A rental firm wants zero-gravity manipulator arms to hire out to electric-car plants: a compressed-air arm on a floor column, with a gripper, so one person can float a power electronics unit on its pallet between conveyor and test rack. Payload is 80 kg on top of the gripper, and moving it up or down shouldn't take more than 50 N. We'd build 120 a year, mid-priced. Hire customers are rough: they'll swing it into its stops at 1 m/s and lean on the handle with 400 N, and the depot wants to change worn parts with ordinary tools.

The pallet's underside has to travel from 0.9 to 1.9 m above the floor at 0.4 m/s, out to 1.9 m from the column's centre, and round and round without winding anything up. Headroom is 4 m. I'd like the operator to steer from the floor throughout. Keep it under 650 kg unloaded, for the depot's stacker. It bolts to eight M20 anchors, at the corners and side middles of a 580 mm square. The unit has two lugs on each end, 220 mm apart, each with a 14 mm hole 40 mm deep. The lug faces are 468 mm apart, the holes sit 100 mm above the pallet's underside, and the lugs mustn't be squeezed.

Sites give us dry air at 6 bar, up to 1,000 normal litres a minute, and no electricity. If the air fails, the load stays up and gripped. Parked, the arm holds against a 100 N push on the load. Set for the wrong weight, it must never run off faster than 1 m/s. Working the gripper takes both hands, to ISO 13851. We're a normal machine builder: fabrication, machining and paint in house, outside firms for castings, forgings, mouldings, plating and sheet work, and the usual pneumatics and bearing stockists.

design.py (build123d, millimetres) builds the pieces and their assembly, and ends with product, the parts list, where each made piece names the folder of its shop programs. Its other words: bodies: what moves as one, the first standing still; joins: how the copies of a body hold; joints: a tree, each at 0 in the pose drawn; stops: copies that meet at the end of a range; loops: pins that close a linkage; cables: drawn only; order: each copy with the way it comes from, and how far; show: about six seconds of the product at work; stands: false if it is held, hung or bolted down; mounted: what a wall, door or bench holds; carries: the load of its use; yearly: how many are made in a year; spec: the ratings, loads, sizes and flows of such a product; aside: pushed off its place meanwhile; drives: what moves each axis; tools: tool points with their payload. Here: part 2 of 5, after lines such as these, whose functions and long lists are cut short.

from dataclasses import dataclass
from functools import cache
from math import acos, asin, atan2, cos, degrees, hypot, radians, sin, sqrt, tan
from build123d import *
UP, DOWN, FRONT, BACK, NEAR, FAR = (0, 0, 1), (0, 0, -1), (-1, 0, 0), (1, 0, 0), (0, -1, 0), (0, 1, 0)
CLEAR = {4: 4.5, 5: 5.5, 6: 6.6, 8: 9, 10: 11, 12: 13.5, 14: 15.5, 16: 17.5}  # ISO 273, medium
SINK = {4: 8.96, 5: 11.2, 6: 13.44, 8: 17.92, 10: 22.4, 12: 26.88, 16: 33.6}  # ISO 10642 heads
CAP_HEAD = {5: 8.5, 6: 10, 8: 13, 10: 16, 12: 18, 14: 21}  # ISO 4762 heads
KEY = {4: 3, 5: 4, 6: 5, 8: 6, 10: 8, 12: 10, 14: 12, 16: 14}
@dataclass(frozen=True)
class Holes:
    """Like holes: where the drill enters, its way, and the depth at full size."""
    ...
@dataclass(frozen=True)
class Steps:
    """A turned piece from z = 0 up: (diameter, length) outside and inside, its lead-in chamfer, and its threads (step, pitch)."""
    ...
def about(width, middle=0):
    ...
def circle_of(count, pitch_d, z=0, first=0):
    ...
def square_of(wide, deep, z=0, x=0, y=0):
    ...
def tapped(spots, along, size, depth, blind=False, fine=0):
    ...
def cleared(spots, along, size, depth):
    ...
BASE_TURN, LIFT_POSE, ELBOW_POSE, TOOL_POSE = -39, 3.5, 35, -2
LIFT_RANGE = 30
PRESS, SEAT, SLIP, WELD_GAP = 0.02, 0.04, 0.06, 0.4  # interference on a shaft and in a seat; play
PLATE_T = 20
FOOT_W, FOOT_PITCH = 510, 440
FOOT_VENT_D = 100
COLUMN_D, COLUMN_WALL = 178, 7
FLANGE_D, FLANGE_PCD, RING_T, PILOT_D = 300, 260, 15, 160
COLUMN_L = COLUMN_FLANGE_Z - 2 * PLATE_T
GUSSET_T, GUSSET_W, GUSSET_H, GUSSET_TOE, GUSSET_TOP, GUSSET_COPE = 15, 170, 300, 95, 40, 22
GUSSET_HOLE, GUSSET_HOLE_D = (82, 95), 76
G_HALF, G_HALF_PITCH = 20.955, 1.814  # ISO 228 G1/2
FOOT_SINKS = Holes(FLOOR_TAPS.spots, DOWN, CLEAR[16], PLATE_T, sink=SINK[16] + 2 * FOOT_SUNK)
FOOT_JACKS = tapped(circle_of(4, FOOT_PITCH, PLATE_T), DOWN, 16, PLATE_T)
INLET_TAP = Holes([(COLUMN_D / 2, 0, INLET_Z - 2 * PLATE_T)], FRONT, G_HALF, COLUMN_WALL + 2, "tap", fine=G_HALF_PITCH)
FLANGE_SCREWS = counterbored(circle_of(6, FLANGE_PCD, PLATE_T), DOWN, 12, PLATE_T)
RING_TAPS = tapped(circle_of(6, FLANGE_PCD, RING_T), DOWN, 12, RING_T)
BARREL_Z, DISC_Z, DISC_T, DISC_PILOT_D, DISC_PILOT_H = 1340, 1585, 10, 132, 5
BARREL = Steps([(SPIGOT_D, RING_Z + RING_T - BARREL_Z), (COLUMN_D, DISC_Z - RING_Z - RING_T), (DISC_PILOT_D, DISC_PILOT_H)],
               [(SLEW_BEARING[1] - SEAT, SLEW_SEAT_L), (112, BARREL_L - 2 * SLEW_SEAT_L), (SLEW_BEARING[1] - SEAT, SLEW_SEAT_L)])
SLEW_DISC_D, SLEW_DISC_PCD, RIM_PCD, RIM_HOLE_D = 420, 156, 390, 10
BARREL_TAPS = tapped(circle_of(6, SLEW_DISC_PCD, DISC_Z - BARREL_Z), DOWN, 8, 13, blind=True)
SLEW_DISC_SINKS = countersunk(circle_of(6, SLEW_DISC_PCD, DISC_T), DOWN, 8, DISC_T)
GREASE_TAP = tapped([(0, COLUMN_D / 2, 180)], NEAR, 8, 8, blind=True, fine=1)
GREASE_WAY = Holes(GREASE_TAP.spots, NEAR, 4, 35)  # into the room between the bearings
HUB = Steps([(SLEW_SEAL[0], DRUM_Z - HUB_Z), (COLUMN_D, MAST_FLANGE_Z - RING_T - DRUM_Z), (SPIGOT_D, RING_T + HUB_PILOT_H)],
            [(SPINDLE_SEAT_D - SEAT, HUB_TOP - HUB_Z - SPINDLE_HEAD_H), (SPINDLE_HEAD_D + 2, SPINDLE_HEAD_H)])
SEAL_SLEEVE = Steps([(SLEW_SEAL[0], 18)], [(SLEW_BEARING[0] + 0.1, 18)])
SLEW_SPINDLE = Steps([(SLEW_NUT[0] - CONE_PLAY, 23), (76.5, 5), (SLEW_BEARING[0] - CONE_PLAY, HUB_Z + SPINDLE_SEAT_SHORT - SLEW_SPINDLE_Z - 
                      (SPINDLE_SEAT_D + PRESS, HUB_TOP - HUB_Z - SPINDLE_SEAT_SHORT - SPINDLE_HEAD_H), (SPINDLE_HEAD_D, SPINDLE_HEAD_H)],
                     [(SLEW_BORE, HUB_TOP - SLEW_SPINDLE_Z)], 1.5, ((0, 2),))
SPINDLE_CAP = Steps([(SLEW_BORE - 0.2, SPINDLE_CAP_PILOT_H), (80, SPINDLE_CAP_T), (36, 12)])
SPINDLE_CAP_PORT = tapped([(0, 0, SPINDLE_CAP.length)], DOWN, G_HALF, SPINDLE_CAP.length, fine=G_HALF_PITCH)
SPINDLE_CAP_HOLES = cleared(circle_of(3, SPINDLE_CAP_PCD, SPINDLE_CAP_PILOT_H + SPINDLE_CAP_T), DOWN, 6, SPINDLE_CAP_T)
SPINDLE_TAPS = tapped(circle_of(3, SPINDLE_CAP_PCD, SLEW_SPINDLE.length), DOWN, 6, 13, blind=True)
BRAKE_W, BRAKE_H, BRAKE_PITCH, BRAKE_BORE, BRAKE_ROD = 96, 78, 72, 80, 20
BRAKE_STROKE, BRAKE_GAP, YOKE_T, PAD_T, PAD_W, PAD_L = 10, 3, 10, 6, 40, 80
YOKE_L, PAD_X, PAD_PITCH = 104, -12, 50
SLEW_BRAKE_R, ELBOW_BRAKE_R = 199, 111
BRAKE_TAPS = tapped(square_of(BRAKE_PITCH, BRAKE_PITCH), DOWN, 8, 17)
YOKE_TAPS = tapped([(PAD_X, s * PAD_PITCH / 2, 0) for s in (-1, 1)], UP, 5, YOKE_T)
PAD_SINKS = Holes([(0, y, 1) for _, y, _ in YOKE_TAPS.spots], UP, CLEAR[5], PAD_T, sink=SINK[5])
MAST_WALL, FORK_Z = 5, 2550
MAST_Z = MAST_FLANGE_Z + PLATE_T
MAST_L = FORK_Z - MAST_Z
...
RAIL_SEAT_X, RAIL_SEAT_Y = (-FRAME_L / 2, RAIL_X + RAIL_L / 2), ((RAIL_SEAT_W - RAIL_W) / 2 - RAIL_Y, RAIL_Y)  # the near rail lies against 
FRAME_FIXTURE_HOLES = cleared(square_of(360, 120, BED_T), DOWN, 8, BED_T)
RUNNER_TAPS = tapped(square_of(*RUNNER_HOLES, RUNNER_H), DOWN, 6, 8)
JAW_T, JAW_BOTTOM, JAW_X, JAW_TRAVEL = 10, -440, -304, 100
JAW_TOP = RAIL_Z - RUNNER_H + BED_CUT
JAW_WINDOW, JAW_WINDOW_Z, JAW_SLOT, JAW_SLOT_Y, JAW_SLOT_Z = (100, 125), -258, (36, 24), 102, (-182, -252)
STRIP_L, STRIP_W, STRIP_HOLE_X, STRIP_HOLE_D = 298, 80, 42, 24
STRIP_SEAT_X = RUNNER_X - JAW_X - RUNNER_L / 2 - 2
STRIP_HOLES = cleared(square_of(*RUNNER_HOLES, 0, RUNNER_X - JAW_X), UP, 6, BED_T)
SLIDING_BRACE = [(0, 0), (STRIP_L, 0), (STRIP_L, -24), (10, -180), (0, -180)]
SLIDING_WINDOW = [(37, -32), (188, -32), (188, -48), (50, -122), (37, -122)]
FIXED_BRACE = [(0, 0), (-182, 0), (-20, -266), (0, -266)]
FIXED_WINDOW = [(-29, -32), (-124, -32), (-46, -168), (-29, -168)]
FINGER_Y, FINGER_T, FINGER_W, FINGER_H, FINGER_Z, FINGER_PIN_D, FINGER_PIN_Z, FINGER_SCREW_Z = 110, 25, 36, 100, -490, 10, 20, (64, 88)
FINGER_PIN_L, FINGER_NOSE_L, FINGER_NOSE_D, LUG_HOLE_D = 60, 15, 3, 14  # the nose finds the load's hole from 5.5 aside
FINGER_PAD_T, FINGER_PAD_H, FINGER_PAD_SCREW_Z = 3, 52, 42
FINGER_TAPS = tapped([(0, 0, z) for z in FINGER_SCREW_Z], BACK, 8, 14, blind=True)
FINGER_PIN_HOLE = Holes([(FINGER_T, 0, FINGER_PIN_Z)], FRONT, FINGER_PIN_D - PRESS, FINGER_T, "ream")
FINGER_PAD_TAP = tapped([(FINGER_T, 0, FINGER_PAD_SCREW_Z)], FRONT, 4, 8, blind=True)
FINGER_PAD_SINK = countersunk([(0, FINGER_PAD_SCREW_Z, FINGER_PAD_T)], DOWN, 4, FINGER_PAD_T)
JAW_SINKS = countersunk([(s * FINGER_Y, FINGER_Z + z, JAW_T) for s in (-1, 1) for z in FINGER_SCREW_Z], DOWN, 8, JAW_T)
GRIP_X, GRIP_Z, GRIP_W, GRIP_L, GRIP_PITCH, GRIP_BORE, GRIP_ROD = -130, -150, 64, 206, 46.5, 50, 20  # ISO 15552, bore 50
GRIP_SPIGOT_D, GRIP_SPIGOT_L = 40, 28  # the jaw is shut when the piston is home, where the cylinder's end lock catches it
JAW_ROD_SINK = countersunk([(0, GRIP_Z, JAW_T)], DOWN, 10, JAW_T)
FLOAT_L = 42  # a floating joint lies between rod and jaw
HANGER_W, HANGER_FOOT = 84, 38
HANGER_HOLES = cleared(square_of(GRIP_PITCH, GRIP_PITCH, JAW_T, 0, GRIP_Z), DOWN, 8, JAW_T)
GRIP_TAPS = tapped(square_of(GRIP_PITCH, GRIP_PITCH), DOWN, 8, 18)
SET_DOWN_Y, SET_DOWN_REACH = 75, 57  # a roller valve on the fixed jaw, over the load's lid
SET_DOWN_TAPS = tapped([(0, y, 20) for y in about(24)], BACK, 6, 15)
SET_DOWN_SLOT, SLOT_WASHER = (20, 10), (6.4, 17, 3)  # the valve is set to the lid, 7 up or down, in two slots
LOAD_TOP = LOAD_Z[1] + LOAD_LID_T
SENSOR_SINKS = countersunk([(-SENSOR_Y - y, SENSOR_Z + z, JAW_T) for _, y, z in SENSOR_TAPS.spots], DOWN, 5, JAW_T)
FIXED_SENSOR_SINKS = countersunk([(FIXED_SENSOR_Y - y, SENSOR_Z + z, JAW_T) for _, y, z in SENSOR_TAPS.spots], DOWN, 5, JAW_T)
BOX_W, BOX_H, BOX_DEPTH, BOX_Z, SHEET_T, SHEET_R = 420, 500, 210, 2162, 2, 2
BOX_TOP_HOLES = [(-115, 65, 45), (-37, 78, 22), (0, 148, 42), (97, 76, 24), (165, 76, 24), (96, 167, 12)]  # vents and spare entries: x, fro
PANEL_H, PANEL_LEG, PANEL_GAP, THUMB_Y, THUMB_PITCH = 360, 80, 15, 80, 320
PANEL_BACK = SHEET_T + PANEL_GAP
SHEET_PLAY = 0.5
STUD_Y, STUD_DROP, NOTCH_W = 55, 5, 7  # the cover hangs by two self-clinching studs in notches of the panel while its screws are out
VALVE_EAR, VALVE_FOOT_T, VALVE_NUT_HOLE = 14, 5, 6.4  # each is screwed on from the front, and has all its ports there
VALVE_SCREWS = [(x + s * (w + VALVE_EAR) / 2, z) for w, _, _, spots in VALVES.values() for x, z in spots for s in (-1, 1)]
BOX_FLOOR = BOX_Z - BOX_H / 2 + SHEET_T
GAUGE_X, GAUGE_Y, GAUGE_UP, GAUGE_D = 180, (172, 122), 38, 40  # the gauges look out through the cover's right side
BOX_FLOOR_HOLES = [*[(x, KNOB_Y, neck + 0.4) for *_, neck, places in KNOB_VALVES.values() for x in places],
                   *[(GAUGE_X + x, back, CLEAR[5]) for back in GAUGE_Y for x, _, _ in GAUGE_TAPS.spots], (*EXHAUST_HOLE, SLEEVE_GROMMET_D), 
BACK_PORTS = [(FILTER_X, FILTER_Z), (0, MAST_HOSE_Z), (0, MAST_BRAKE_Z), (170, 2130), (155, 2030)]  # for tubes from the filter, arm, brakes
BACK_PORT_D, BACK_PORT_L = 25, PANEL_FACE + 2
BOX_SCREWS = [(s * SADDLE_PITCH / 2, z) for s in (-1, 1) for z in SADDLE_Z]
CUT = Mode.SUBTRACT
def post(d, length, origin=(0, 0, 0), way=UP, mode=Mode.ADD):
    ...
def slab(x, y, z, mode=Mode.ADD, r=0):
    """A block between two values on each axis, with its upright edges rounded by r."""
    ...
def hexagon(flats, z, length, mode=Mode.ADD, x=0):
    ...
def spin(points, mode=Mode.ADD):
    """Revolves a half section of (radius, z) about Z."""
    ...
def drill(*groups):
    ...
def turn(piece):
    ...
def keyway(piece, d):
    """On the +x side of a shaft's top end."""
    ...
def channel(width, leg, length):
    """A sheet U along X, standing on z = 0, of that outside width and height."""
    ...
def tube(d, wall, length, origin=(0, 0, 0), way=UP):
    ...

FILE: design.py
@cache
def make_foot_plate():
    with BuildPart() as part:
        with BuildSketch():
            RectangleRounded(FOOT_W, FOOT_W, 4)
            Circle(FOOT_VENT_D / 2, mode=CUT)
        extrude(amount=PLATE_T)
        drill(FOOT_SINKS, FOOT_JACKS)
    return part.part


@cache
def make_column_tube():
    with BuildPart() as part:
        tube(COLUMN_D, COLUMN_WALL, COLUMN_L)
        drill(INLET_TAP)
    return part.part


@cache
def make_gusset():
    with BuildPart() as part:
        with BuildSketch():
            Polygon((GUSSET_COPE, 0), (GUSSET_W, 0), (GUSSET_W, GUSSET_TOE), (GUSSET_TOP, GUSSET_H), (0, GUSSET_H), (0, GUSSET_COPE), align=None)
            with Locations(GUSSET_HOLE):
                Circle(GUSSET_HOLE_D / 2, mode=CUT)
        extrude(amount=GUSSET_T)
    return part.part


@cache
def make_column_flange():
    with BuildPart() as part:
        post(FLANGE_D, PLATE_T)
        post(PILOT_D, PLATE_T, mode=CUT)
        drill(FLANGE_SCREWS)
    return part.part


# ======== Slew unit

@cache
def make_flange_ring():
    with BuildPart() as part:
        post(FLANGE_D, RING_T)
        post(PILOT_D, RING_T, mode=CUT)
        drill(RING_TAPS)
    return part.part


@cache
def make_slew_barrel():
    with BuildPart() as part:
        turn(BARREL)
        drill(BARREL_TAPS, GREASE_TAP, GREASE_WAY)
    return part.part


@cache
def make_slew_disc():
    with BuildPart() as part:
        post(SLEW_DISC_D, DISC_T)
        post(DISC_PILOT_D + WELD_GAP, DISC_T, mode=CUT)
        drill(SLEW_DISC_SINKS, Holes(circle_of(12, RIM_PCD, DISC_T, 15), DOWN, RIM_HOLE_D, DISC_T))
    return part.part


@cache
def make_slew_hub():
    with BuildPart() as part:
        turn(HUB)
    return part.part


@cache
def make_slew_spindle():
    with BuildPart() as part:
        turn(SLEW_SPINDLE)
        drill(SPINDLE_TAPS)
    return part.part


@cache
def make_spindle_cap():
    with BuildPart() as part:
        turn(SPINDLE_CAP)
        drill(SPINDLE_CAP_PORT, SPINDLE_CAP_HOLES)
    return part.part


@cache
def make_seal_sleeve():
    with BuildPart() as part:
        turn(SEAL_SLEEVE)
    return part.part


# ======== Mast and fork

@cache
def make_mast_flange():
    lean = atan2(TAIL_W / 2, TAIL_L) + acos(FLANGE_D / 2 / hypot(TAIL_L, TAIL_W / 2))
    x, y = FLANGE_D / 2 * cos(lean), FLANGE_D / 2 * sin(lean)
    with BuildPart() as part:
        with BuildSketch() as plan:
            Circle(FLANGE_D / 2)
            Polygon((x, -y), (TAIL_L, -TAIL_W / 2), (TAIL_L, TAIL_W / 2), (x, y), align=None)
            fillet(plan.vertices().group_by(Axis.X)[-1], 8)
            Circle(PILOT_D / 2, mode=CUT)
        extrude(amount=PLATE_T)
        drill(MAST_FLANGE_SCREWS, TAIL_BRAKE_SCREWS)
    return part.part


@cache
def make_mast_tube():
    with BuildPart() as part:
        tube(COLUMN_D, MAST_WALL, MAST_L)
        drill(*MAST_HOLES)
    return part.part


@cache
def make_mast_rib():
    root = sqrt((COLUMN_D / 2) ** 2 - RIB_Y ** 2)
    with BuildPart() as part:
        with BuildSketch():
            Polygon((root + 8, 0), (RIB_END, 0), (RIB_END, RIB_TOE), (root + RIB_TOP, RIB_H), (root, RIB_H), (root, 8), align=None)
        extrude(amount=RIB_T)
    return part.part


@cache
def make_clevis_lug():
    with BuildPart() as part:
        with BuildSketch():
            Circle(LUG_R)
            Rectangle(2 * LUG_R, CLEVIS_Z - MAST_Z, align=(Align.CENTER, Align.MAX))
            Circle(BUSH_D / 2, mode=CUT)
        extrude(amount=LUG_T)
    return part.part


def saddle():
    """A shelf that is welded across the mast and carries a flat face."""
    half, ear = SADDLE_W / 2, SADDLE_FACE - SADDLE_EAR
    with BuildSketch() as plan:
        Polygon((-half, SADDLE_FACE), (-half, ear), (-half + 30, ear), (-half + 30, SADDLE_ROOT), (half - 30, SADDLE_ROOT), (half - 30, ear), (half, ear), (half, SADDLE_FACE), align=None)
        Circle(COLUMN_D / 2, mode=CUT)
    extrude(plan.sketch, PLATE_T, dir=UP)


@cache
def make_box_saddle():
    with BuildPart() as part:
        saddle()
        drill(BOX_SADDLE_TAPS)
    return part.part


@cache
def make_tank_saddle():
    with BuildPart() as part:
        saddle()
        drill(TANK_SADDLE_HOLES)
    return part.part


@cache
def make_filter_bracket():
    face = FILTER_X + FILTER_W / 2
    with BuildPart() as part:
        with BuildSketch():
            Polygon((face, 12), (-60, 12), (-60, 54), (face + 24, 86), (face, 86), align=None)
            Circle(COLUMN_D / 2, mode=CUT)
        extrude(amount=FILTER_BAR_T)
        drill(FILTER_BAR_TAPS)
    return part.part


@cache
def make_fork_base():
    with BuildPart() as part:
        with BuildSketch():
            RectangleRounded(FORK_BASE_L, FORK_BASE_W, 4)
            with Locations((FORK_WELL_X, 0)):
                SlotOverall(FORK_WELL_L, FORK_WELL_W, mode=CUT)
        extrude(amount=PLATE_T)
    return part.part


@cache
def make_fork_cheek():
    half, top = CHEEK_W / 2, CHEEK_TOP_W / 2
    with BuildPart() as part:
        with BuildSketch():
            Polygon((-half, 0), (half, 0), (half, CHEEK_SHOULDER), (top, CHEEK_H), (-top, CHEEK_H), (-half, CHEEK_SHOULDER), align=None)
            with Locations((PIVOT_X, PIVOT_Z - CHEEK_Z)):
                Circle(UNIT_PILOT_D / 2, mode=CUT)
        extrude(amount=CHEEK_T)
        drill(UNIT_TAPS, CHEEK_PIN_HOLE, *CHEEK_EDGE_TAPS)
    return part.part


@cache
def make_pivot_housing():
    with BuildPart() as part:
        turn(PIVOT_HOUSING)
        drill(UNIT_HOLES)
    return part.part


@cache
def make_pivot_spacer():
    with BuildPart() as part:
        turn(PIVOT_SPACER)
    return part.part


@cache
def make_fork_tie():
    with BuildPart() as part:
        slab(about(CHEEK_TOP_W + 16), about(FORK_GAP), (0, TIE_T))
    return part.part


def cover_room(below=20):
    """The inside of a fork cover, open toward the cheek at z = 0, with y up; it runs on below the rim and the lower edge."""
    half, lean, top = CHEEK_W / 2 + COVER_GAP, tan(radians(COVER_DRAFT)), CHEEK_H + COVER_GAP
    shoulder = Vector(CHEEK_H - CHEEK_SHOULDER, (CHEEK_W - CHEEK_TOP_W) / 2, 0).normalized()
    brow = Vector(0, COVER_DEPTH - COVER_BROW, top - CHEEK_SHOULDER).normalized()
    with BuildPart() as room:
        slab(about(CHEEK_W + 20), (-below, top + 20), (-below, COVER_DEPTH))
        split(bisect_by=Plane((0, top, CHEEK_T), z_dir=(0, 1, lean)), keep=Keep.BOTTOM)
        split(bisect_by=Plane((0, CHEEK_SHOULDER, COVER_DEPTH), z_dir=brow), keep=Keep.BOTTOM)
        for s in (-1, 1):
            split(bisect_by=Plane((s * half, 0, CHEEK_T), z_dir=(s, 0, lean)), keep=Keep.BOTTOM)
            split(bisect_by=Plane((s * (half - COVER_BEVEL), 0, COVER_DEPTH), z_dir=(s, 0, 1)), keep=Keep.BOTTOM)
            split(bisect_by=Plane((s * half, CHEEK_SHOULDER + COVER_GAP, CHEEK_T), z_dir=(s * shoulder.X, shoulder.Y, lean)), keep=Keep.BOTTOM)
    return room.part


COVER_OUTSIDE = CHEEK_W / 2 + COVER_GAP + COVER_T + (CHEEK_T / 2) * tan(radians(COVER_DRAFT))
COVER_HOLES = [cleared([(s * (COVER_OUTSIDE + 1), z, CHEEK_T / 2) for z in COVER_SCREW_Z], (-s, 0, 0), 5, COVER_T + 3) for s in (-1, 1)]


@cache
def make_fork_cover():
    with BuildPart() as part:
        add(cover_room())
        offset(amount=COVER_T)
        add(cover_room(), mode=CUT)
        slab(about(2 * CHEEK_W), (COVER_RIM, 2 * CHEEK_H), (COVER_RIM, 2 * COVER_DEPTH), Mode.INTERSECT)
        drill(*COVER_HOLES)
    return part.part


# ======== Control box: z = 0 is the outside of each U's web

BOX_BODY = (BOX_H, BOX_DEPTH - SHEET_T - SHEET_PLAY, BOX_W - 2 * (SHEET_T + SHEET_PLAY))
BOX_COVER = (BOX_W, BOX_DEPTH, BOX_H)
PANEL = (BOX_W - 2 * SHEET_T, PANEL_LEG, PANEL_H)
CLINCH_HOLE = 8.7
PANEL_NOTCH = (STUD_Y - PANEL_BACK, 2 * STUD_DROP + 6, NOTCH_W)  # up the leg; length and width of a slot that the top edge halves


@cache
def make_box_body():
    width, leg, length = BOX_BODY
    with BuildPart() as part:
        channel(*BOX_BODY)
        fillet(part.edges().filter_by(Axis.Y).group_by(Axis.Z)[-1], SHEET_R + 1)
        for side, holes in ((1, BOX_TOP_HOLES), (-1, BOX_FLOOR_HOLES)):
            for x, back, d in holes:
                post(d, SHEET_T, (x, side * width / 2, back), (0, -side, 0), CUT)
        for spots, d in ((BOX_SCREWS, CLEAR[8]), (BACK_PORTS, BACK_PORT_D)):
            drill(Holes([(x, z - BOX_Z, 0) for x, z in spots], UP, d, SHEET_T))
    return part.part


@cache
def make_box_cover():
    with BuildPart() as part:
        channel(*BOX_COVER)
        for x in about(THUMB_PITCH):
            post(CLEAR[6] + 0.4, BOX_W, (x, BOX_W / 2, BOX_DEPTH - THUMB_Y), NEAR, CUT)
        post(6, BOX_W, (PANEL_H / 2 - STUD_DROP, BOX_W / 2, BOX_DEPTH - STUD_Y), NEAR, CUT)
        for back in GAUGE_Y:
            post(GAUGE_D + 2, SHEET_T, (BOX_FLOOR + GAUGE_UP - BOX_Z, BOX_W / 2, BOX_DEPTH - back), NEAR, CUT)
    return part.part


@cache
def make_valve_panel():
    with BuildPart() as part:
        channel(*PANEL)
        for x in about(THUMB_PITCH):
            post(CLINCH_HOLE, BOX_W, (x, BOX_W / 2, THUMB_Y - PANEL_BACK), NEAR, CUT)
        with BuildSketch(Plane.XZ):
            with Locations((PANEL_H / 2, PANEL_NOTCH[0])):
                SlotOverall(*PANEL_NOTCH[1:])
        extrude(amount=BOX_W / 2, both=True, mode=CUT)
        for spots, d in ((BOX_SCREWS, CLEAR[8]), (BACK_PORTS, BACK_PORT_D), (VALVE_SCREWS, VALVE_NUT_HOLE)):
            drill(Holes([(z - BOX_Z, -x, 0) for x, z in spots], UP, d, SHEET_T))
    return part.part


# ======== Main arm and levelling rod

@cache
def make_arm_tube():
    with BuildPart() as part:
        with BuildSketch(Plane.YZ.offset(COPE_LAND - ARM_L)):
            RectangleRounded(ARM_W, ARM_W, ARM_R)
            RectangleRounded(ARM_W - 2 * ARM_WALL, ARM_W - 2 * ARM_WALL, ARM_R - ARM_WALL, mode=CUT)
        extrude(amount=ARM_L - COPE_LAND + ARM_TAIL)
        drill(*ARM_BOSS_HOLES, *ARM_HOSE_HOLES)
    return part.part


@cache
def make_pivot_sleeve():
    with BuildPart() as part:
        turn(PIVOT_SLEEVE)
        drill(SLEEVE_TAPS)
    return part.part


@cache
def make_nose_boss():
    with BuildPart() as part:
        turn(NOSE_BOSS)
    return part.part


@cache
def make_lever_plate():
    with BuildPart() as part:
        with BuildSketch():
            with Locations((0, -LEVER_RISE)):
                Circle(LEVER_H / 2)
                Rectangle(LEVER_L - LEVER_START, LEVER_H, align=(Align.MAX, Align.CENTER))
            Circle(EYE[0] / 2, mode=CUT)
        extrude(amount=LEVER_T)
    return part.part


@cache
def make_arm_end_plate():
    with BuildPart() as part:
        slab(about(ARM_W - 2), about(ARM_W - 2), (0, END_PLATE_T), r=ARM_R - 1)
    return part.part


@cache
def make_main_pin():
    with BuildPart() as part:
        turn(MAIN_PIN)
        drill(*pin_taps(MAIN_PIN))
    return part.part


@cache
def make_nose_pin():
    with BuildPart() as part:
        turn(NOSE_PIN)
        drill(*pin_taps(NOSE_PIN))
    return part.part


@cache
def make_lever_pin():
    with BuildPart() as part:
        turn(LEVER_PIN)
        drill(*pin_taps(LEVER_PIN))
    return part.part


@cache
def make_rod_pin():
    with BuildPart() as part:
        turn(ROD_PIN)
        drill(*pin_taps(ROD_PIN))
    return part.part


@cache
def make_clevis_pin():
    with BuildPart() as part:
        turn(CLEVIS_PIN)
        drill(pin_taps(CLEVIS_PIN)[0])
    return part.part


@cache
def make_lever_washer():
    with BuildPart() as part:
        turn(LEVER_WASHER)
        drill(WASHER_SINK)
    return part.part


@cache
def make_rod_washer():
    with BuildPart() as part:
        turn(ROD_WASHER)
        drill(WASHER_SINK)
    return part.part


@cache
def make_lever_spacer():
    with BuildPart() as part:
        turn(LEVER_SPACER)
    return part.part


@cache
def make_rod_spacer():
    with BuildPart() as part:
        turn(ROD_SPACER)
    return part.part


@cache
def make_levelling_tube():
    with BuildPart() as part:
        tube(ROD_D, ROD_WALL, ROD_TUBE_L, (-ROD_TUBE_L / 2, 0, 0), BACK)
        for s in (-1, 1):
            slab(about(ROD_FLATS_L), about(ROD_D), (s * ROD_FLATS / 2, s * ROD_D), CUT)
    return part.part


@cache
def make_threaded_end():
    with BuildPart() as part:
        turn(ROD_END)
        drill(ROD_END_TAP)
    return part.part


@cache
def make_left_hand_end():
    """With its left-hand thread the rod is a turnbuckle, which levels the head."""
    with BuildPart() as part:
        turn(ROD_END)
        drill(ROD_END_TAP)
    return part.part


# ======== Head and elbow

def head_plate(side):
    """A side plate with an ear at each pin and a hollow back between them."""
    reach = HEAD_EAR_R + HEAD_WAIST_R
    waist = Vector(sqrt(reach ** 2 - (LINK_GAP / 2) ** 2), LINK_GAP / 2)
    lower, upper, brow = Vector(0, 0), Vector(0, LINK_GAP), Vector(HEAD_FRONT, HEAD_BROW)
    on_lower, on_upper = lower + (waist - lower) * (HEAD_EAR_R / reach), upper + (waist - upper) * (HEAD_EAR_R / reach)
    heel, neck = Vector(HEAD_HEEL, -sqrt(HEAD_EAR_R ** 2 - HEAD_HEEL ** 2)), upper + Vector(-HEAD_EAR_R, 0).rotate(Axis.Z, -40)
    with BuildSketch() as plan:
        with BuildLine():
            Polyline(neck, brow, (HEAD_FRONT, HEAD_BOTTOM), *HEAD_RELIEF, (HEAD_HEEL, HEAD_BOTTOM), heel)
            ThreePointArc(heel, (HEAD_EAR_R, 0), on_lower)
            ThreePointArc(on_lower, waist - Vector(HEAD_WAIST_R, 0), on_upper)
            ThreePointArc(on_upper, upper + Vector(0, HEAD_EAR_R), neck)
        make_face()
    extrude(plan.sketch, CHEEK_T, dir=UP)
    post(MAIN_PIN_D, NOSE_SOCKET, (0, 0, 0 if side > 0 else CHEEK_T), (0, 0, side), CUT)
    drill(*head_plate_holes(side), HEAD_EAR_HOLE)


@cache
def make_near_head_plate():
    with BuildPart() as part:
        head_plate(1)
    return part.part


@cache
def make_far_head_plate():
    with BuildPart() as part:
        head_plate(-1)
        post(HEAD_HOSE_D, CHEEK_T, (*HEAD_HOSE_HOLE, 0), mode=CUT)
    return part.part


@cache
def make_elbow_barrel():
    with BuildPart() as part:
        turn(ELBOW_BARREL)
        drill(BARREL_CAP_TAPS)
    return part.part


@cache
def make_elbow_block():
    with BuildPart() as part:
        slab((BLOCK_FRONT, BLOCK_BACK), about(FORK_GAP), (0, BLOCK_H))
        post(ELBOW_D, BLOCK_H, mode=CUT)
        drill(*BLOCK_SIDE_TAPS, *BLOCK_DOWELS)
    return part.part


@cache
def make_head_brace():
    with BuildPart() as part:
        Box(BRACE_T, FORK_GAP, BRACE_H)
        drill(*BRACE_TAPS)
    return part.part


@cache
def make_brake_bracket():
    with BuildPart() as part:
        with BuildSketch() as plan:
            with Locations((-FORK_GAP / 4, 0)):
                Rectangle(BRACKET_L - FORK_GAP / 4, BRACKET_W, align=(Align.MAX, Align.CENTER))
            fillet(plan.vertices().group_by(Axis.X)[0], 4)
            Circle(ELBOW_D / 2, mode=CUT)
            with Locations((-ELBOW_BRAKE_R, 0)):
                Circle(7.5, mode=CUT)
        extrude(amount=BRACKET_T)
        drill(BRACKET_SCREWS)
    return part.part


@cache
def make_elbow_striker():
    """About the elbow's axis. It passes in front of the far head plate, and widens to carry the stop's ears."""
    (front, back), (root, neck, seat, end), half = STRIKER_ROOT, STRIKER_Y, STOP_GAP / 2
    with BuildPart() as part:
        with BuildSketch() as plan:
            Polygon((front, root), (back, root), (back, neck), (half, seat), (half, end), (-half, end), (-half, seat), (front, neck), align=None)
            fillet(plan.vertices().filter_by_position(Axis.Y, neck - 1, neck + 1), 10)
            Circle(ELBOW_D / 2, mode=CUT)
            fillet(plan.vertices().sort_by_distance((0, 0, 0))[:2], 1)
        extrude(amount=STRIKER_T)
    return part.part

@cache
def make_stop_ear():
    """About the stop's rod, with x away from the elbow's axis and y up."""
    low, high = STRIKER_Z - STOP_EAR_RIM - STOP_Z, STRIKER_Z + STRIKER_T + STOP_EAR_RIM - STOP_Z
    seat, end = (y - STOP_Y for y in STRIKER_Y[2:])
    root = [Vector(end + STOP_EAR_RIM, high), Vector(seat, high), Vector(seat, low)]
    upper, lower = (corner.normalized().rotate(Axis.Z, s * degrees(acos(STOP_EAR_R / corner.length))) * STOP_EAR_R for s, corner in ((-1, root[0]), (1, root[-1])))
    with BuildPart() as part:
        with BuildSketch():
            with BuildLine():
                Polyline(upper, *root, lower)
                ThreePointArc(lower, (STOP_EAR_R, 0), upper)
            make_face()
            Circle(STOP_BORE / 2 + 0.1, mode=CUT)
        extrude(amount=STOP_EAR_T, dir=UP)
    return part.part


@cache
def make_stop_rod():
    with BuildPart() as part:
        turn(STOP_ROD)
        drill(*pin_taps(STOP_ROD))
    return part.part


@cache
def make_stop_collar():
    with BuildPart() as part:
        turn(STOP_COLLAR)
    return part.part


@cache
def make_elbow_spindle():
    with BuildPart() as part:
        turn(ELBOW_SPINDLE)
        keyway(ELBOW_SPINDLE, ELBOW_NUT[0])
        drill(ELBOW_FLANGE_HOLES, FLANGE_PIN_HOLES)
    return part.part


@cache
def make_elbow_cap():
    with BuildPart() as part:
        turn(ELBOW_CAP)
        drill(CAP_SINKS)
    return part.part


@cache
def make_elbow_disc():
    ends = [Vector(0, -ELBOW_DISC_D).rotate(Axis.Z, s * ELBOW_LOBE) for s in (-1, 1)]
    with BuildPart() as part:
        with BuildSketch() as plan:
            Circle(ELBOW_DISC_D / 2)
            Polygon((0, 0), *ends, align=None, mode=Mode.INTERSECT)
            Circle(ELBOW_TRACK_R)
            fillet([corner for end in ends for corner in plan.vertices().sort_by_distance(end / 2)[:2]], 2)
            Circle(ELBOW_DISC_BORE / 2, mode=CUT)
        extrude(amount=DISC_T)
        drill(ELBOW_DISC_SINKS, DISC_PIN_HOLES)
    return part.part


# ======== Forearm, swivel and coupling

@cache
def make_forearm_tube():
    with BuildPart() as part:
        tube(FOREARM_D, FOREARM_WALL, FOREARM_L + CUFF_TIP + CUFF_L - CUFF_ROOT, (CUFF_L - CUFF_ROOT, 0, 0), FRONT)
        drill(*FOREARM_HOLES)
    return part.part


@cache
def make_forearm_cuff():
    with BuildPart() as part:
        turn(CUFF)
        slab(about(CUFF_D), (CUFF_FLAT, CUFF_D), (0, CUFF_L), CUT)
        with BuildSketch(Plane.XZ.offset(-CUFF_FLAT)):
            with Locations((0, (CUFF_ROOT + CUFF_TIP) / 2)):
                SlotCenterToCenter(CUFF_TIP - CUFF_ROOT, CUFF_SLOT_W, rotation=90)
        extrude(amount=CUFF_FLAT / 2, mode=CUT)
    return part.part


@cache
def make_root_plate():
    with BuildPart() as part:
        turn(ROOT)
        post(CUFF_D, ROOT_D, (-ROOT_D / 2, 0, -ROOT_FOOT), BACK, CUT)
        drill(ROOT_TAPS, ROOT_PIN_HOLES)
    return part.part


@cache
def make_swivel_lid():
    with BuildPart() as part:
        turn(LID)
        with BuildSketch():
            SlotCenterToCenter(LID_SLOT_L, LID_SLOT_W)
        extrude(amount=LID.length, mode=CUT)
        drill(LID_TAPS)
    return part.part


@cache
def make_swivel_housing():
    with BuildPart() as part:
        turn(HOUSING)
        drill(HOUSING_SCREWS)
    return part.part


@cache
def make_drop_shaft():
    with BuildPart() as part:
        turn(DROP_SHAFT)
        keyway(DROP_SHAFT, TOOL_NUT[0])
        post(DROP_WELL_D, DROP_WELL_L, mode=CUT)
        drill(UNION_SINKS, DROP_HOSE_HOLE)
    return part.part


@cache
def make_union_stay():
    """Its cup sits on the union's rotor, its flats float in the lid's slot, and the tubes run through it."""
    with BuildPart() as part:
        turn(STAY)
        for s in (-1, 1):
            slab(about(STAY_D), (s * STAY_FLATS / 2, s * STAY_D), (STAY_L - STAY_FLATS_L, STAY_L), CUT)
        drill(STAY_TAP)
    return part.part


@cache
def make_coupling_plate():
    with BuildPart() as part:
        slab(about(COUPLING_W), about(COUPLING_W), (0, PLATE_T), r=10)
        post(COUPLING_PILOT_D, PLATE_T, mode=CUT)
        drill(COUPLING_HOLES)
    return part.part


@cache
def make_coupling_rocker():
    with BuildPart() as part:
        turn(ROCKER)
        drill(ROCKER_HOLES)
    return part.part


# ======== Handlebar

def collar_half(side):
    with BuildSketch() as plan:
        Circle(COLLAR_D / 2)
        if side > 0:
            Rectangle(COLLAR_LUG_END, COLLAR_LUG_W, align=(Align.MIN, Align.CENTER))
            fillet(plan.vertices().filter_by_position(Axis.X, COLLAR_D / 4, COLLAR_D / 2).filter_by(lambda v: abs(v.Y) > 1), 12)
        Circle(DROP_D / 2, mode=CUT)
        with Locations((side * COLLAR_SLIT, 0)):
            Rectangle(COLLAR_D, 2 * COLLAR_D, align=(Align.MAX if side > 0 else Align.MIN, Align.CENTER), mode=CUT)
    extrude(plan.sketch, COLLAR_H)


@cache
def make_collar_body():
    with BuildPart() as part:
        collar_half(1)
        post(BAR_BORE, COLLAR_D, (BAR_X, COLLAR_D / 2, BAR_Z), NEAR, CUT)
        slab((BAR_X, COLLAR_LUG_END), about(COLLAR_LUG_W), about(BAR_SLIT, BAR_Z), CUT)
        drill(COLLAR_TAPS, AXLE_SCREWS, AXLE_TAPS, COLLAR_PINS)
    return part.part


@cache
def make_collar_cap():
    with BuildPart() as part:
        collar_half(-1)
        drill(COLLAR_SCREWS)
    return part.part


@cache
def make_handlebar_axle():
    with BuildPart() as part:
        tube(BAR_D, BAR_WALL, AXLE_L)
        drill(CROSS_HOLES, AXLE_HOLES)
    return part.part


@cache
def make_cross_tube():
    with BuildPart() as part:
        tube(BAR_D, BAR_WALL, AXLE_L)
        drill(CROSS_HOLES)
    return part.part


@cache
def make_grip_tube():
    with BuildPart() as part:
        tube(BAR_D, BAR_WALL, GRIP_TUBE_L)
        drill(GRIP_TUBE_HOLES)
    return part.part


@cache
def make_corner_block():
    end, head, neck = CORNER_L - CORNER_BACK, CORNER_H / 2, CORNER_NECK / 2
    with BuildPart() as part:
        with BuildSketch() as plan:
            Polygon((-CORNER_BACK, -head), (CORNER_STEP, -head), (CORNER_STEP + 8, -neck), (end, -neck), (end, neck), (CORNER_STEP + 8, neck), (CORNER_STEP, head), (-CORNER_BACK, head), align=None)
            fillet(plan.vertices().group_by(Axis.X)[0], 6)
            fillet(plan.vertices().filter_by_position(Axis.X, CORNER_STEP - 1, CORNER_STEP + 9), 10)
            Circle(BAR_BORE / 2, mode=CUT)
        extrude(amount=CORNER_W)
        post(BAR_BORE, end - CORNER_SOCKET, (end, 0, CORNER_W / 2), FRONT, CUT)
        slab((0, end), about(BAR_SLIT), (0, CORNER_W), CUT)
        drill(CORNER_SINKS, CORNER_TAPS, CORNER_PIN)
    return part.part


@cache
def make_pod_clamp():
    with BuildPart() as part:
        with BuildSketch() as plan:
            Circle(CLAMP_D / 2)
            Rectangle(CLAMP_REACH, CLAMP_D / 2, align=(Align.MIN, Align.MAX))
            fillet(plan.vertices().sort_by_distance((CLAMP_D / 2, 0, 0))[0], 6)
            Circle(BAR_BORE / 2 + 0.1, mode=CUT)
        extrude(amount=CLAMP_T)
        drill(CLAMP_TAP, CLAMP_SET_TAP)
    return part.part


@cache
def make_pod_strap():
    with BuildPart() as part:
        with BuildSketch():
            RectangleRounded(STRAP_W, BAR_W, 3)
            with Locations(*STRAP_SPOTS):
                Circle(CLEAR[5] / 2, mode=CUT)
        extrude(amount=STRAP_T)
    return part.part


POD_LID = (POD_L, POD_H - POD_T - SHEET_PLAY, POD_W - 2 * (POD_T + SHEET_PLAY))
POD_TRAY = (POD_W, POD_H, POD_L)


@cache
def make_pod_lid():
    """Upside down: its legs are the pod's end walls, and y runs toward the operator."""
    with BuildPart() as part:
        channel(*POD_LID)
        fillet(part.edges().filter_by(Axis.Y).group_by(Axis.Z)[-1], SHEET_R + 1)
        for along, across in PILLARS + POD_VALVE_SCREWS:
            post(CLEAR[5], POD_T, (across, along, 0), mode=CUT)
        for across in BUTTON_Y:
            post(BUTTON_D + 0.4, POD_T, (across, POD_L / 2, BUTTON_DROP), NEAR, CUT)
        for across in BULKHEAD_Y:
            post(BULKHEAD_D + 0.4, POD_T, (across, -POD_L / 2, BULKHEAD_DROP), FAR, CUT)
    return part.part


@cache
def make_pod_tray():
    with BuildPart() as part:
        channel(*POD_TRAY)
        for x, y in PILLARS:
            post(CLEAR[5], POD_T, (x, y, 0), mode=CUT)
    return part.part


# ======== Gripper

@cache
def make_frame_top():
    with BuildPart() as part:
        with BuildSketch():
            Rectangle(FRAME_L, FRAME_W)
            Circle(TOOL_PILOT_D / 2, mode=CUT)
            with Locations((-FRAME_HOLE_X, 0), (FRAME_HOLE_X, 0)):
                Circle(FRAME_HOLE_D / 2, mode=CUT)
        extrude(amount=FRAME_TOP_T)
        drill(FRAME_TOOL_TAPS, FRAME_STUD_TAPS)
    return part.part


@cache
def make_frame_bar():
    with BuildPart() as part:
        slab(about(FRAME_L), about(FRAME_BAR_T), (0, FRAME_BAR_H))
    return part.part


@cache
def make_frame_bottom():
    with BuildPart() as part:
        with BuildSketch():
            Rectangle(FRAME_L, FRAME_W)
            RectangleRounded(*FRAME_WINDOW, 20, mode=CUT)
        extrude(amount=BED_T)
        with BuildSketch():
            with Locations(*[(sum(RAIL_SEAT_X) / 2, y) for y in RAIL_SEAT_Y]):
                SlotCenterToCenter(RAIL_SEAT_X[1] - RAIL_SEAT_X[0], RAIL_SEAT_W)
        extrude(amount=BED_CUT, mode=CUT)
        drill(FRAME_RAIL_TAPS, FRAME_FIXTURE_HOLES)
    return part.part


def jaw_plate(top):
    with BuildSketch() as plan:
        with Locations((0, JAW_BOTTOM)):
            Rectangle(FRAME_W, top - JAW_BOTTOM, align=(Align.CENTER, Align.MIN))
        with Locations((0, JAW_WINDOW_Z)):
            RectangleRounded(*JAW_WINDOW, 14, mode=CUT)
        with Locations(*[(s * JAW_SLOT_Y, z) for s in (-1, 1) for z in JAW_SLOT_Z]):
            SlotOverall(*JAW_SLOT, rotation=90, mode=CUT)
    extrude(plan.sketch, JAW_T)
    drill(JAW_SINKS)


@cache
def make_fixed_jaw():
    with BuildPart() as part:
        jaw_plate(-FRAME_H)
        drill(FIXED_SENSOR_SINKS)
        with BuildSketch():
            with Locations(*[(SET_DOWN_Y - y, LOAD_TOP + z) for _, y, z in SET_DOWN_TAPS.spots]):
                SlotOverall(*SET_DOWN_SLOT, rotation=90)
        extrude(amount=JAW_T, mode=CUT)
    return part.part


@cache
def make_sliding_jaw():
    with BuildPart() as part:
        jaw_plate(JAW_TOP)
        drill(JAW_ROD_SINK, SENSOR_SINKS)
    return part.part


def brace(outline, window):
    with BuildSketch() as opening:
        Polygon(*window, align=None)
        fillet(opening.vertices(), 4)
    with BuildSketch() as plan:
        Polygon(*outline, align=None)
    extrude(plan.sketch, FRAME_T, dir=UP)
    extrude(opening.sketch, FRAME_T, dir=UP, mode=CUT)


@cache
def make_fixed_brace():
    with BuildPart() as part:
        brace(FIXED_BRACE, FIXED_WINDOW)
    return part.part


@cache
def make_sliding_brace():
    with BuildPart() as part:
        brace(SLIDING_BRACE, SLIDING_WINDOW)
    return part.part


@cache
def make_jaw_strip():
    with BuildPart() as part:
        with BuildSketch():
            Rectangle(STRIP_L, STRIP_W, align=(Align.MIN, Align.CENTER))
            with Locations((STRIP_HOLE_X, 0)):
                Circle(STRIP_HOLE_D / 2, mode=CUT)
        extrude(amount=BED_T)
        slab((STRIP_SEAT_X, STRIP_L), about(STRIP_W), (BED_T - BED_CUT, BED_T), CUT)
        drill(STRIP_HOLES)
    return part.part


@cache
def make_cylinder_hanger():
    with BuildPart() as part:
        with BuildSketch() as plan:
            with Locations((0, -FRAME_H)):
                Rectangle(HANGER_W, HANGER_FOOT - FRAME_H - GRIP_Z, align=(Align.CENTER, Align.MAX))
            fillet(plan.vertices().group_by(Axis.Y)[0], 8)
            with Locations((0, GRIP_Z)):
                Circle(GRIP_SPIGOT_D / 2 + 0.5, mode=CUT)
            with Locations((0, GRIP_Z - HANGER_FOOT)):
                SlotCenterToCenter(2 * HANGER_FOOT, GRIP_ROD + 4, rotation=90, mode=CUT)
        extrude(amount=JAW_T)
        drill(HANGER_HOLES)
    return part.part


@cache
def make_jaw_finger():
    with BuildPart() as part:
        slab((0, FINGER_T), about(FINGER_W), (0, FINGER_H))
        drill(FINGER_TAPS, FINGER_PIN_HOLE, FINGER_PAD_TAP)
    return part.part


@cache
def make_finger_pad():
    with BuildPart() as part:
        slab(about(FINGER_W), (0, FINGER_PAD_H), (0, FINGER_PAD_T), r=3)
        post(FINGER_PIN_D + 0.3, FINGER_PAD_T, (0, FINGER_PIN_Z, 0), mode=CUT)
        drill(FINGER_PAD_SINK)
    return part.part


# ======== Standard parts

@cache
def make_cap_screw(d, length):
    head = CAP_HEAD[d] / 2
    with BuildPart() as part:
        spin([(0, -length), (d / 2 - 0.6, -length), (d / 2, 0.6 - length), (d / 2, 0), (head, 0), (head, 0.9 * d), (head - 0.09 * d, d), (0, d)])
        hexagon(KEY[d], 0.45 * d, d, CUT)
    return part.part


@cache
def make_sunk_screw(d, length):
    head = SINK[d] / 2
    with BuildPart() as part:
        spin([(0, -length), (0.4 * d, -length), (d / 2, 0.1 * d - length), (d / 2, d / 2 - head), (head, 0), (0, 0)])
        hexagon(0.6 * d, -0.44 * d, d, CUT)
    return part.part


@cache
def make_button_screw(d, length):
    head, high = {5: (4.75, 2.75), 6: (5.25, 3.3)}[d]
    with BuildPart() as part:
        spin([(0, -length), (d / 2 - 0.6, -length), (d / 2, 0.6 - length), (d / 2, 0), (head, 0), (head, 0.15 * high), (0.9 * head, 0.4 * high), (0.42 * head, high), (0, high)])
        hexagon(0.6 * d, 0.4 * high, d, CUT)
    return part.part


@cache
def make_set_screw(d, length):
    with BuildPart() as part:
        spin([(0, -length), (d / 2 - 0.6, -length), (d / 2, 0.6 - length), (d / 2, 0), (0, 0)])
        hexagon(d / 2, -0.39 * length, length, CUT)
    return part.part


@cache
def make_nut(d, flats, high):
    corner = flats / sqrt(3)
    ease = (corner - flats / 2) * 0.8
    with BuildPart() as part:
        hexagon(flats, 0, high)
        spin([(d / 2, 0), (flats / 2, 0), (corner + 0.01, ease), (corner + 0.01, high - ease), (flats / 2, high), (d / 2, high)], Mode.INTERSECT)
    return part.part


@cache
def make_lock_nut(d, outside, high):
    face, rim = (d + outside + 2) / 4, outside / 2
    with BuildPart() as part:
        spin([(d / 2 + 0.5, 0), (face, 0), (rim, (rim - face) * tan(radians(30))), (rim, high - 0.5), (rim - 0.5, high), (d / 2 + 0.5, high), (d / 2, high - 0.5), (d / 2, 0.5)])
        with PolarLocations(rim, 4):
            Box(5, 7, 2 * high, mode=CUT)
    return part.part


@cache
def make_tab_washer(nut, washer):
    """The inner tab lies in the shaft's keyway, and one outer tab is bent up into the nut."""
    (d, nut_d, _), (outside, t) = nut, washer
    face = (d + nut_d + 2) / 4
    rise = (outside / 2 - face) * tan(radians(25))
    with BuildPart() as part:
        spin([(d / 2 + 0.05, 0), (face, 0), (outside / 2, rise), (outside / 2, rise + t), (face, t), (d / 2 + 0.05, t)])
        slab((d / 2 - KEYWAY_DEPTH + 0.5, d / 2 + 1), about(KEYWAY_W - 0.2), (0, t))
        slab((nut_d / 2 - 2.3, nut_d / 2 - 2.3 + t), about(6), (1.4, 6))
    return part.part


@cache
def make_tube_plug(bore, length):
    """Three ribs grip the bore."""
    r = bore / 2
    ribs = [p for k in (1, 2, 3) for p in ((r - 0.5, k * length / 4 - 0.8), (r + 0.4, k * length / 4), (r - 0.5, k * length / 4 + 0.3))]
    with BuildPart() as part:
        spin([(r - 2.5, 0), (r - 0.5, 0), *ribs, (r, length - 1), (r, length), (0, length), (0, length - 2), (r - 2.5, length - 2)])
    return part.part


@cache
def make_ring(bore, outside, length, chamfer=0.3):
    with BuildPart() as part:
        turn(Steps([(outside, length)], [(bore, length)], chamfer))
    return part.part


@cache
def make_dowel(d, length):
    with BuildPart() as part:
        turn(Steps([(d, length)], chamfer=d / 10))
    return part.part


@cache
def make_stud():
    with BuildPart() as part:
        post(12, STUD_L, way=DOWN)
    return part.part


@cache
def make_clinch_nut(d, hole, outside, high):
    with BuildPart() as part:
        spin([(d / 2, -0.9), (hole / 2, -0.9), (hole / 2, 0), (outside / 2, 0), (outside / 2, high), (d / 2, high)])
    return part.part


@cache
def make_cover_stud():
    with BuildPart() as part:
        spin([(0, 0), (3, 0), (3, 9.4), (2.4, 10), (0, 10)])
    return part.part


@cache
def make_spring_pin(d, wall, length):
    with BuildPart() as part:
        turn(Steps([(d, length)], [(d - 2 * wall, length)], 0.5))
        slab((0, d), about(0.8), (0, length), CUT)
    return part.part


@cache
def make_finger_pin():
    r = FINGER_PIN_D / 2
    with BuildPart() as part:
        spin([(0, 0), (r - 1, 0), (r, 1), (r, FINGER_PIN_L - FINGER_NOSE_L), (FINGER_NOSE_D / 2, FINGER_PIN_L), (0, FINGER_PIN_L)])
    return part.part


@cache
def make_grease_nipple():
    with BuildPart() as part:
        post(GREASE_TAP.d, 5.5, way=DOWN)
        hexagon(9, 0, 3)
        spin([(0, 3), (2.5, 3), (2.5, 6), (3.2, 7), (2.2, 10), (0, 10)])
    return part.part


@cache
def make_thumb_screw():
    with BuildPart() as part:
        spin([(0, -10), (3, -10), (3, 0), (6, 0), (6, 8), (12, 9), (12, 14), (11, 15), (0, 15)])
    return part.part


@cache
def make_pod_pillar():
    with BuildPart() as part:
        hexagon(8, 0, POD_H - 2 * POD_T)
        post(5, POD_H, mode=CUT)
    return part.part


# ======== Bearings and seals: z = 0 is the face of a cup that bears on its shoulder

def raceway(bore, outside):
    return bore / 2 + 0.36 * (outside - bore), bore / 2 + 0.44 * (outside - bore)


@cache
def make_cup(bore, outside, width):
    small, large = raceway(bore, outside)
    with BuildPart() as part:
        spin([(small, 0), (outside / 2 - 1, 0), (outside / 2, 1), (outside / 2, 0.78 * width), (large, 0.78 * width)])
    return part.part


@cache
def make_cone(bore, outside, width):
    """The inner ring with its rollers and cage."""
    small, large = raceway(bore, outside)
    rib, start = bore / 2 + 0.24 * (outside - bore), 0.08 * width
    with BuildPart() as part:
        spin([(bore / 2, start), (small + (large - small) * start / (0.78 * width) - 0.03, start), (large - 0.03, 0.78 * width), (rib, 0.9 * width), (rib, width), (bore / 2 + 1, width), (bore / 2, width - 1)])
    return part.part


@cache
def make_lip_seal(bore, outside, width):
    lip, case = bore / 2, outside / 2
    with BuildPart() as part:
        spin([(lip + 1, 0), (case - 0.5, 0), (case, 0.5), (case, width), (case - 1.5, width), (case - 1.5, 2), (lip + 2.5, 2), (lip + 2.5, 0.8 * width), (lip + 1, 0.8 * width), (lip, 0.6 * width), (lip, 0.5 * width)])
    return part.part


@cache
def make_inner_ring(bore, outside, width):
    with BuildPart() as part:
        turn(Steps([(bore + 10, width)], [(bore, width)]))
    return part.part


@cache
def make_outer_ring(bore, outside, width):
    with BuildPart() as part:
        turn(Steps([(outside, width)], [(outside - 8, 0.6), (bore + 10.06, width - 1.2), (outside - 8, 0.6)], 0.3))
    return part.part


def ball_d(eye):
    return round(hypot(eye[0], eye[1]) + 5)


@cache
def make_eye_ball(eye):
    with BuildPart() as part:
        Sphere(ball_d(eye) / 2)
        Box(eye[2], eye[2], eye[1], mode=Mode.INTERSECT)
        Cylinder(eye[0] / 2, eye[1], mode=CUT)
    return part.part


@cache
def make_cylinder_eye():
    with BuildPart() as part:
        Cylinder(EYE[2] / 2, EYE[3])
        slab(about(44), (-55, -25), about(EYE[3]))
        post(46, EYE_L - 50, (0, -50, 0), NEAR)
        post(56, 24, (0, -EYE_L, 0), FAR)
        post(EYE_THREAD, 58, (0, -EYE_L, 0), FAR, CUT)
        Sphere(ball_d(EYE) / 2 + 0.03, mode=CUT)
    return part.part


@cache
def make_levelling_eye():
    with BuildPart() as part:
        Cylinder(ROD_EYE[2] / 2, ROD_EYE[3])
        post(ROD_EYE_THREAD, ROD_EYE_L - 28, (28, 0, 0), BACK)
        Sphere(ball_d(ROD_EYE) / 2 + 0.03, mode=CUT)
    return part.part


@cache
def make_guide_rail():
    with BuildPart() as part:
        slab(about(RAIL_L), about(RAIL_W), (0, RAIL_H))
        for s in (-1, 1):
            slab(about(RAIL_L), (s * (RAIL_W / 2 - 3), s * RAIL_W), (8, 15), CUT)
        drill(RAIL_SCREWS)
    return part.part


@cache
def make_guide_runner():
    with BuildPart() as part:
        slab(about(RUNNER_L), about(RUNNER_W), (5.5, RUNNER_H), r=3)
        slab(about(RUNNER_L), about(RAIL_W + 0.06), (0, RAIL_H + 0.03), CUT)
        for s in (-1, 1):
            slab(about(RUNNER_L), (s * (RAIL_W / 2 - 2.97), s * RAIL_W * 0.6), (8.03, 14.97))
        drill(RUNNER_TAPS)
    return part.part


# ======== Cylinders

def cylinder_length(lift):
    """From the clevis pin to the lever's pin."""
    return (Vector(LEVER_L, 0, LEVER_RISE).rotate(Axis.Y, lift) + Vector(PIVOT_X - CLEVIS_X, 0, PIVOT_Z - CLEVIS_Z)).length


TUBE_Z = CAP_FROM_PIN + REAR_CAP_H
SHORTEST, POSED, LONGEST = (cylinder_length(a) for a in (LIFT_RANGE, LIFT_POSE, -LIFT_RANGE))
PISTON_H = TUBE_L - (LONGEST - SHORTEST)
PORT_Z = TUBE_Z + TUBE_L + HEAD_CAP_H / 2
CYLINDER_PORT = tapped([(-CAP_W / 2, 0, PORT_Z)], BACK, G_THREE_QUARTER, 20, fine=G_HALF_PITCH)
SIDE_PORTS = tapped([(-CAP_W / 2, y, PORT_Z) for y in about(104)], BACK, G_QUARTER, 13, fine=G_QUARTER_PITCH)  # for the load-sense and the lowering valve
PASSAGE_D, SIDE_PASSAGE_D, FUSE_L, LOCK_L = 19, 6, 28, 52
FUSE_INLET, LOCK_INLET = (tapped([(0, 0, z)], DOWN, G_THREE_QUARTER, 18, fine=G_HALF_PITCH) for z in (FUSE_L, LOCK_L))
LOCK_PILOT, RELAY_PILOT = (0, -33, 24), (18, -45, 40)  # their ports look down
RELAY_SUPPLY, EXCESS_FLOW_L = tapped([(-14, -35, 50)], FAR, G_HALF, 16, fine=G_HALF_PITCH), 44
LOWERING_PILOT, SENSE_PORTS = (0, -23, 30), {"in": (0, -23, 20), "out": (0, -23, 36)}

@cache
def make_lift_cylinder():
    """About its clevis pin. The rod side is fed through lock valve and speed fuse; the cap side breathes through a silencer."""
    top = TUBE_Z + TUBE_L
    with BuildPart() as part:
        with BuildSketch(Plane.XZ):
            Circle(EAR_R)
            Polygon((-EAR_R, 0), (EAR_R, 0), (EAR_R + 7, 14), (EAR_R + 7, CAP_FROM_PIN), (-EAR_R - 7, CAP_FROM_PIN), (-EAR_R - 7, 14), align=None)
            Circle(CLEVIS_PIN_D / 2, mode=CUT)
        extrude(amount=EAR_SPAN / 2, both=True)
        slab(about(CAP_W), about(EAR_GAP), (-EAR_R, CAP_FROM_PIN), CUT)
        slab(about(CAP_W), about(CAP_W), (CAP_FROM_PIN, TUBE_Z), r=8)
        slab(about(CAP_W), about(CAP_W), (top, top + HEAD_CAP_H), r=8)
        post(BORE + 10, TUBE_L, (0, 0, TUBE_Z))
        post(NOSE_D, NOSE_H, (0, 0, top + HEAD_CAP_H))
        for x, y, _ in square_of(TIE_ROD_PITCH, TIE_ROD_PITCH):
            post(TIE_ROD_D, TUBE_L, (x, y, TUBE_Z))
            post(TIE_ROD_D, 16, (x, y, top + HEAD_CAP_H), DOWN, CUT)
        post(26, 36, (0, CAP_W / 2, TUBE_Z - REAR_CAP_H / 2), FAR)
        post(BORE, TUBE_L, (0, 0, TUBE_Z), mode=CUT)
        post(PISTON_ROD_D + 0.06, HEAD_CAP_H + NOSE_H, (0, 0, top), mode=CUT)
        for start, way, length in (((-50, 0, top), UP, 37), ((-50, 0, PORT_Z), FRONT, 40), ((0, 50, TUBE_Z), DOWN, 42), ((0, 50, TUBE_Z - REAR_CAP_H / 2), FAR, 76)):
            post(PASSAGE_D + 2 if way in (UP, DOWN) else PASSAGE_D, length, start, way, CUT)
        for x, y, z in SIDE_PORTS.spots:
            post(SIDE_PASSAGE_D, 45, (x, y, z), BACK, CUT)
            post(SIDE_PASSAGE_D + 2, HEAD_CAP_H / 2 + 5, (x + 45, y, top), UP, CUT)
        drill(CYLINDER_PORT, SIDE_PORTS)
    return part.part


@cache
def make_speed_fuse():
    """It is screwed into the cylinder along -z, and shuts when the arm sinks at more than 0.6 m/s."""
    with BuildPart() as part:
        post(G_THREE_QUARTER, 16, way=DOWN)
        hexagon(32, 0, FUSE_L)
        drill(FUSE_INLET)
    return part.part


def side_valve(ports):
    """It is screwed into the cylinder along -z; y is up."""
    post(G_QUARTER, 10, way=DOWN)
    hexagon(17, 0, 6)
    slab(about(24), about(30), (6, 46), r=3)
    for port in ports:
        post(10, 8, port, FAR)


@cache
def make_lowering_valve():
    with BuildPart() as part:
        side_valve([LOWERING_PILOT])
        post(12, 10, (0, 15, 20), FAR)  # the silencer over its nozzle
    return part.part


@cache
def make_load_sense_valve():
    with BuildPart() as part:
        side_valve(SENSE_PORTS.values())
        post(10, 8, (0, 0, 46))  # its setting screw
    return part.part


@cache
def make_lock_valve():
    """It is screwed into the speed fuse along -z; y is up."""
    with BuildPart() as part:
        post(G_THREE_QUARTER, 16, way=DOWN)
        hexagon(32, 0, 8)
        slab(about(40), about(46), (8, LOCK_L), r=3)
        post(10, 10, LOCK_PILOT, FAR)
        drill(LOCK_INLET)
    return part.part


@cache
def make_pilot_relay():
    """Its outlet is screwed into the lock valve along -z; the dome is on top, and the silencer on the far side."""
    with BuildPart() as part:
        post(G_THREE_QUARTER, 14, way=DOWN)
        hexagon(32, 0, 8)
        slab(about(64), about(70), (8, 72), r=4)
        post(60, 16, (0, 35, 40), FAR)
        post(26, 36, (-32, 0, 40), FRONT)
        post(10, 10, RELAY_PILOT, FAR)
        drill(RELAY_SUPPLY)
    return part.part


@cache
def make_excess_flow_valve():
    """It is screwed into the relay's inlet along -z, and shuts when the arm rises too fast, as with a load lighter than the one that is set."""
    with BuildPart() as part:
        post(G_HALF, 12, way=DOWN)
        hexagon(27, 0, FUSE_L)
        post(22, EXCESS_FLOW_L)
    return part.part


@cache
def make_piston_rod():
    """About the lever's pin."""
    piston = TUBE_Z - SHORTEST
    shoulder = -EYE_L - EYE_NUT_H - 2
    with BuildPart() as part:
        post(BORE - 0.08, PISTON_H, (0, 0, piston))
        post(PISTON_ROD_D, shoulder - piston, (0, 0, piston))
        post(EYE_THREAD, 72, (0, 0, shoulder))
    return part.part


BRAKE_PORT = (0, BRAKE_W / 2 + 14, -20)


@cache
def make_brake_cylinder():
    """It hangs from z = 0; its springs and second piston are left out"""
    with BuildPart() as part:
        slab(about(BRAKE_W), about(BRAKE_W), (-BRAKE_H, 0), r=20)
        for x in (-14, 14):
            slab(about(5, x), (-BRAKE_W / 2, 4 - BRAKE_W / 2), (-BRAKE_H, 0), CUT)
        post(12, 14, BRAKE_PORT, NEAR)
        post(BRAKE_BORE, 18.5 + BRAKE_STROKE, (0, 0, -29.5), DOWN, CUT)
        post(BRAKE_ROD + 0.06, 30, (0, 0, -BRAKE_H), mode=CUT)
        for x, y, _ in BRAKE_TAPS.spots[::3]:
            post(10.06, 36, (x, y, -BRAKE_H), mode=CUT)
        drill(BRAKE_TAPS)
    return part.part


@cache
def make_brake_ram():
    """Piston, rod, two guide pins and the yoke, whose underside is z = 0."""
    piston = YOKE_T + BRAKE_H - 30 - 18
    with BuildPart() as part:
        slab(about(YOKE_L), about(BRAKE_W), (0, YOKE_T), r=8)
        post(BRAKE_ROD, piston)
        post(BRAKE_BORE - 0.08, 18, (0, 0, piston))
        for x, y, _ in BRAKE_TAPS.spots[::3]:
            post(10, 40, (x, y, 0))
        drill(YOKE_TAPS)
    return part.part


@cache
def make_brake_pad():
    with BuildPart() as part:
        slab(about(PAD_W), about(PAD_L), (0, PAD_T), r=6)
        drill(PAD_SINKS, Holes([(x, y, 0) for x, y, _ in PAD_SINKS.spots], UP, SINK[5], 1))
    return part.part


GRIP_PISTON_H, GRIP_NOSE = 36, 36
GRIP_ROD_OUT = GRIP_X - JAW_X - FLOAT_L
GRIP_PORTS = tapped([(0, GRIP_W / 2, z) for z in (-24, 20 - GRIP_L)], NEAR, G_QUARTER, 10, fine=G_QUARTER_PITCH)  # closing and opening
THROTTLE_INLET, THROTTLE_BRANCH = (20, 0, 18), (0, 20, 18)


@cache
def make_grip_cylinder():
    """Its rod leaves the face at z = 0. The boss under its cap holds the end lock's pin, which only air on the opening port draws."""
    with BuildPart() as part:
        slab(about(GRIP_W), about(GRIP_W), (-GRIP_L, 0), r=6)
        post(26, 18, (0, -GRIP_W / 2, 20 - GRIP_L), NEAR)
        post(GRIP_SPIGOT_D, GRIP_SPIGOT_L)
        post(GRIP_BORE, GRIP_PISTON_H + JAW_TRAVEL, (0, 0, -GRIP_NOSE), DOWN, CUT)
        post(GRIP_ROD + 0.06, GRIP_NOSE + GRIP_SPIGOT_L, (0, 0, -GRIP_NOSE), mode=CUT)
        drill(GRIP_TAPS, GRIP_PORTS)
    return part.part


@cache
def make_grip_throttle():
    with BuildPart() as part:
        post(G_QUARTER, 8, way=DOWN)
        hexagon(17, 0, 5)
        slab(about(20), about(20), (5, 28), r=3)
        post(8, 8, (0, 0, 28))
        for port, way in ((THROTTLE_INLET, FRONT), (THROTTLE_BRANCH, NEAR)):
            post(9, 10, port, way)
    return part.part


GRIP_ROD_TAP = tapped([(0, 0, GRIP_ROD_OUT)], DOWN, 10, 18)


@cache
def make_grip_piston():
    with BuildPart() as part:
        post(GRIP_BORE - 0.08, GRIP_PISTON_H, (0, 0, -GRIP_NOSE - JAW_TRAVEL), DOWN)
        post(GRIP_ROD, GRIP_ROD_OUT + GRIP_NOSE + JAW_TRAVEL, (0, 0, GRIP_ROD_OUT), DOWN)
        drill(GRIP_ROD_TAP)
    return part.part


FLOAT_TAP = tapped([(0, 0, FLOAT_L)], DOWN, 10, 18)
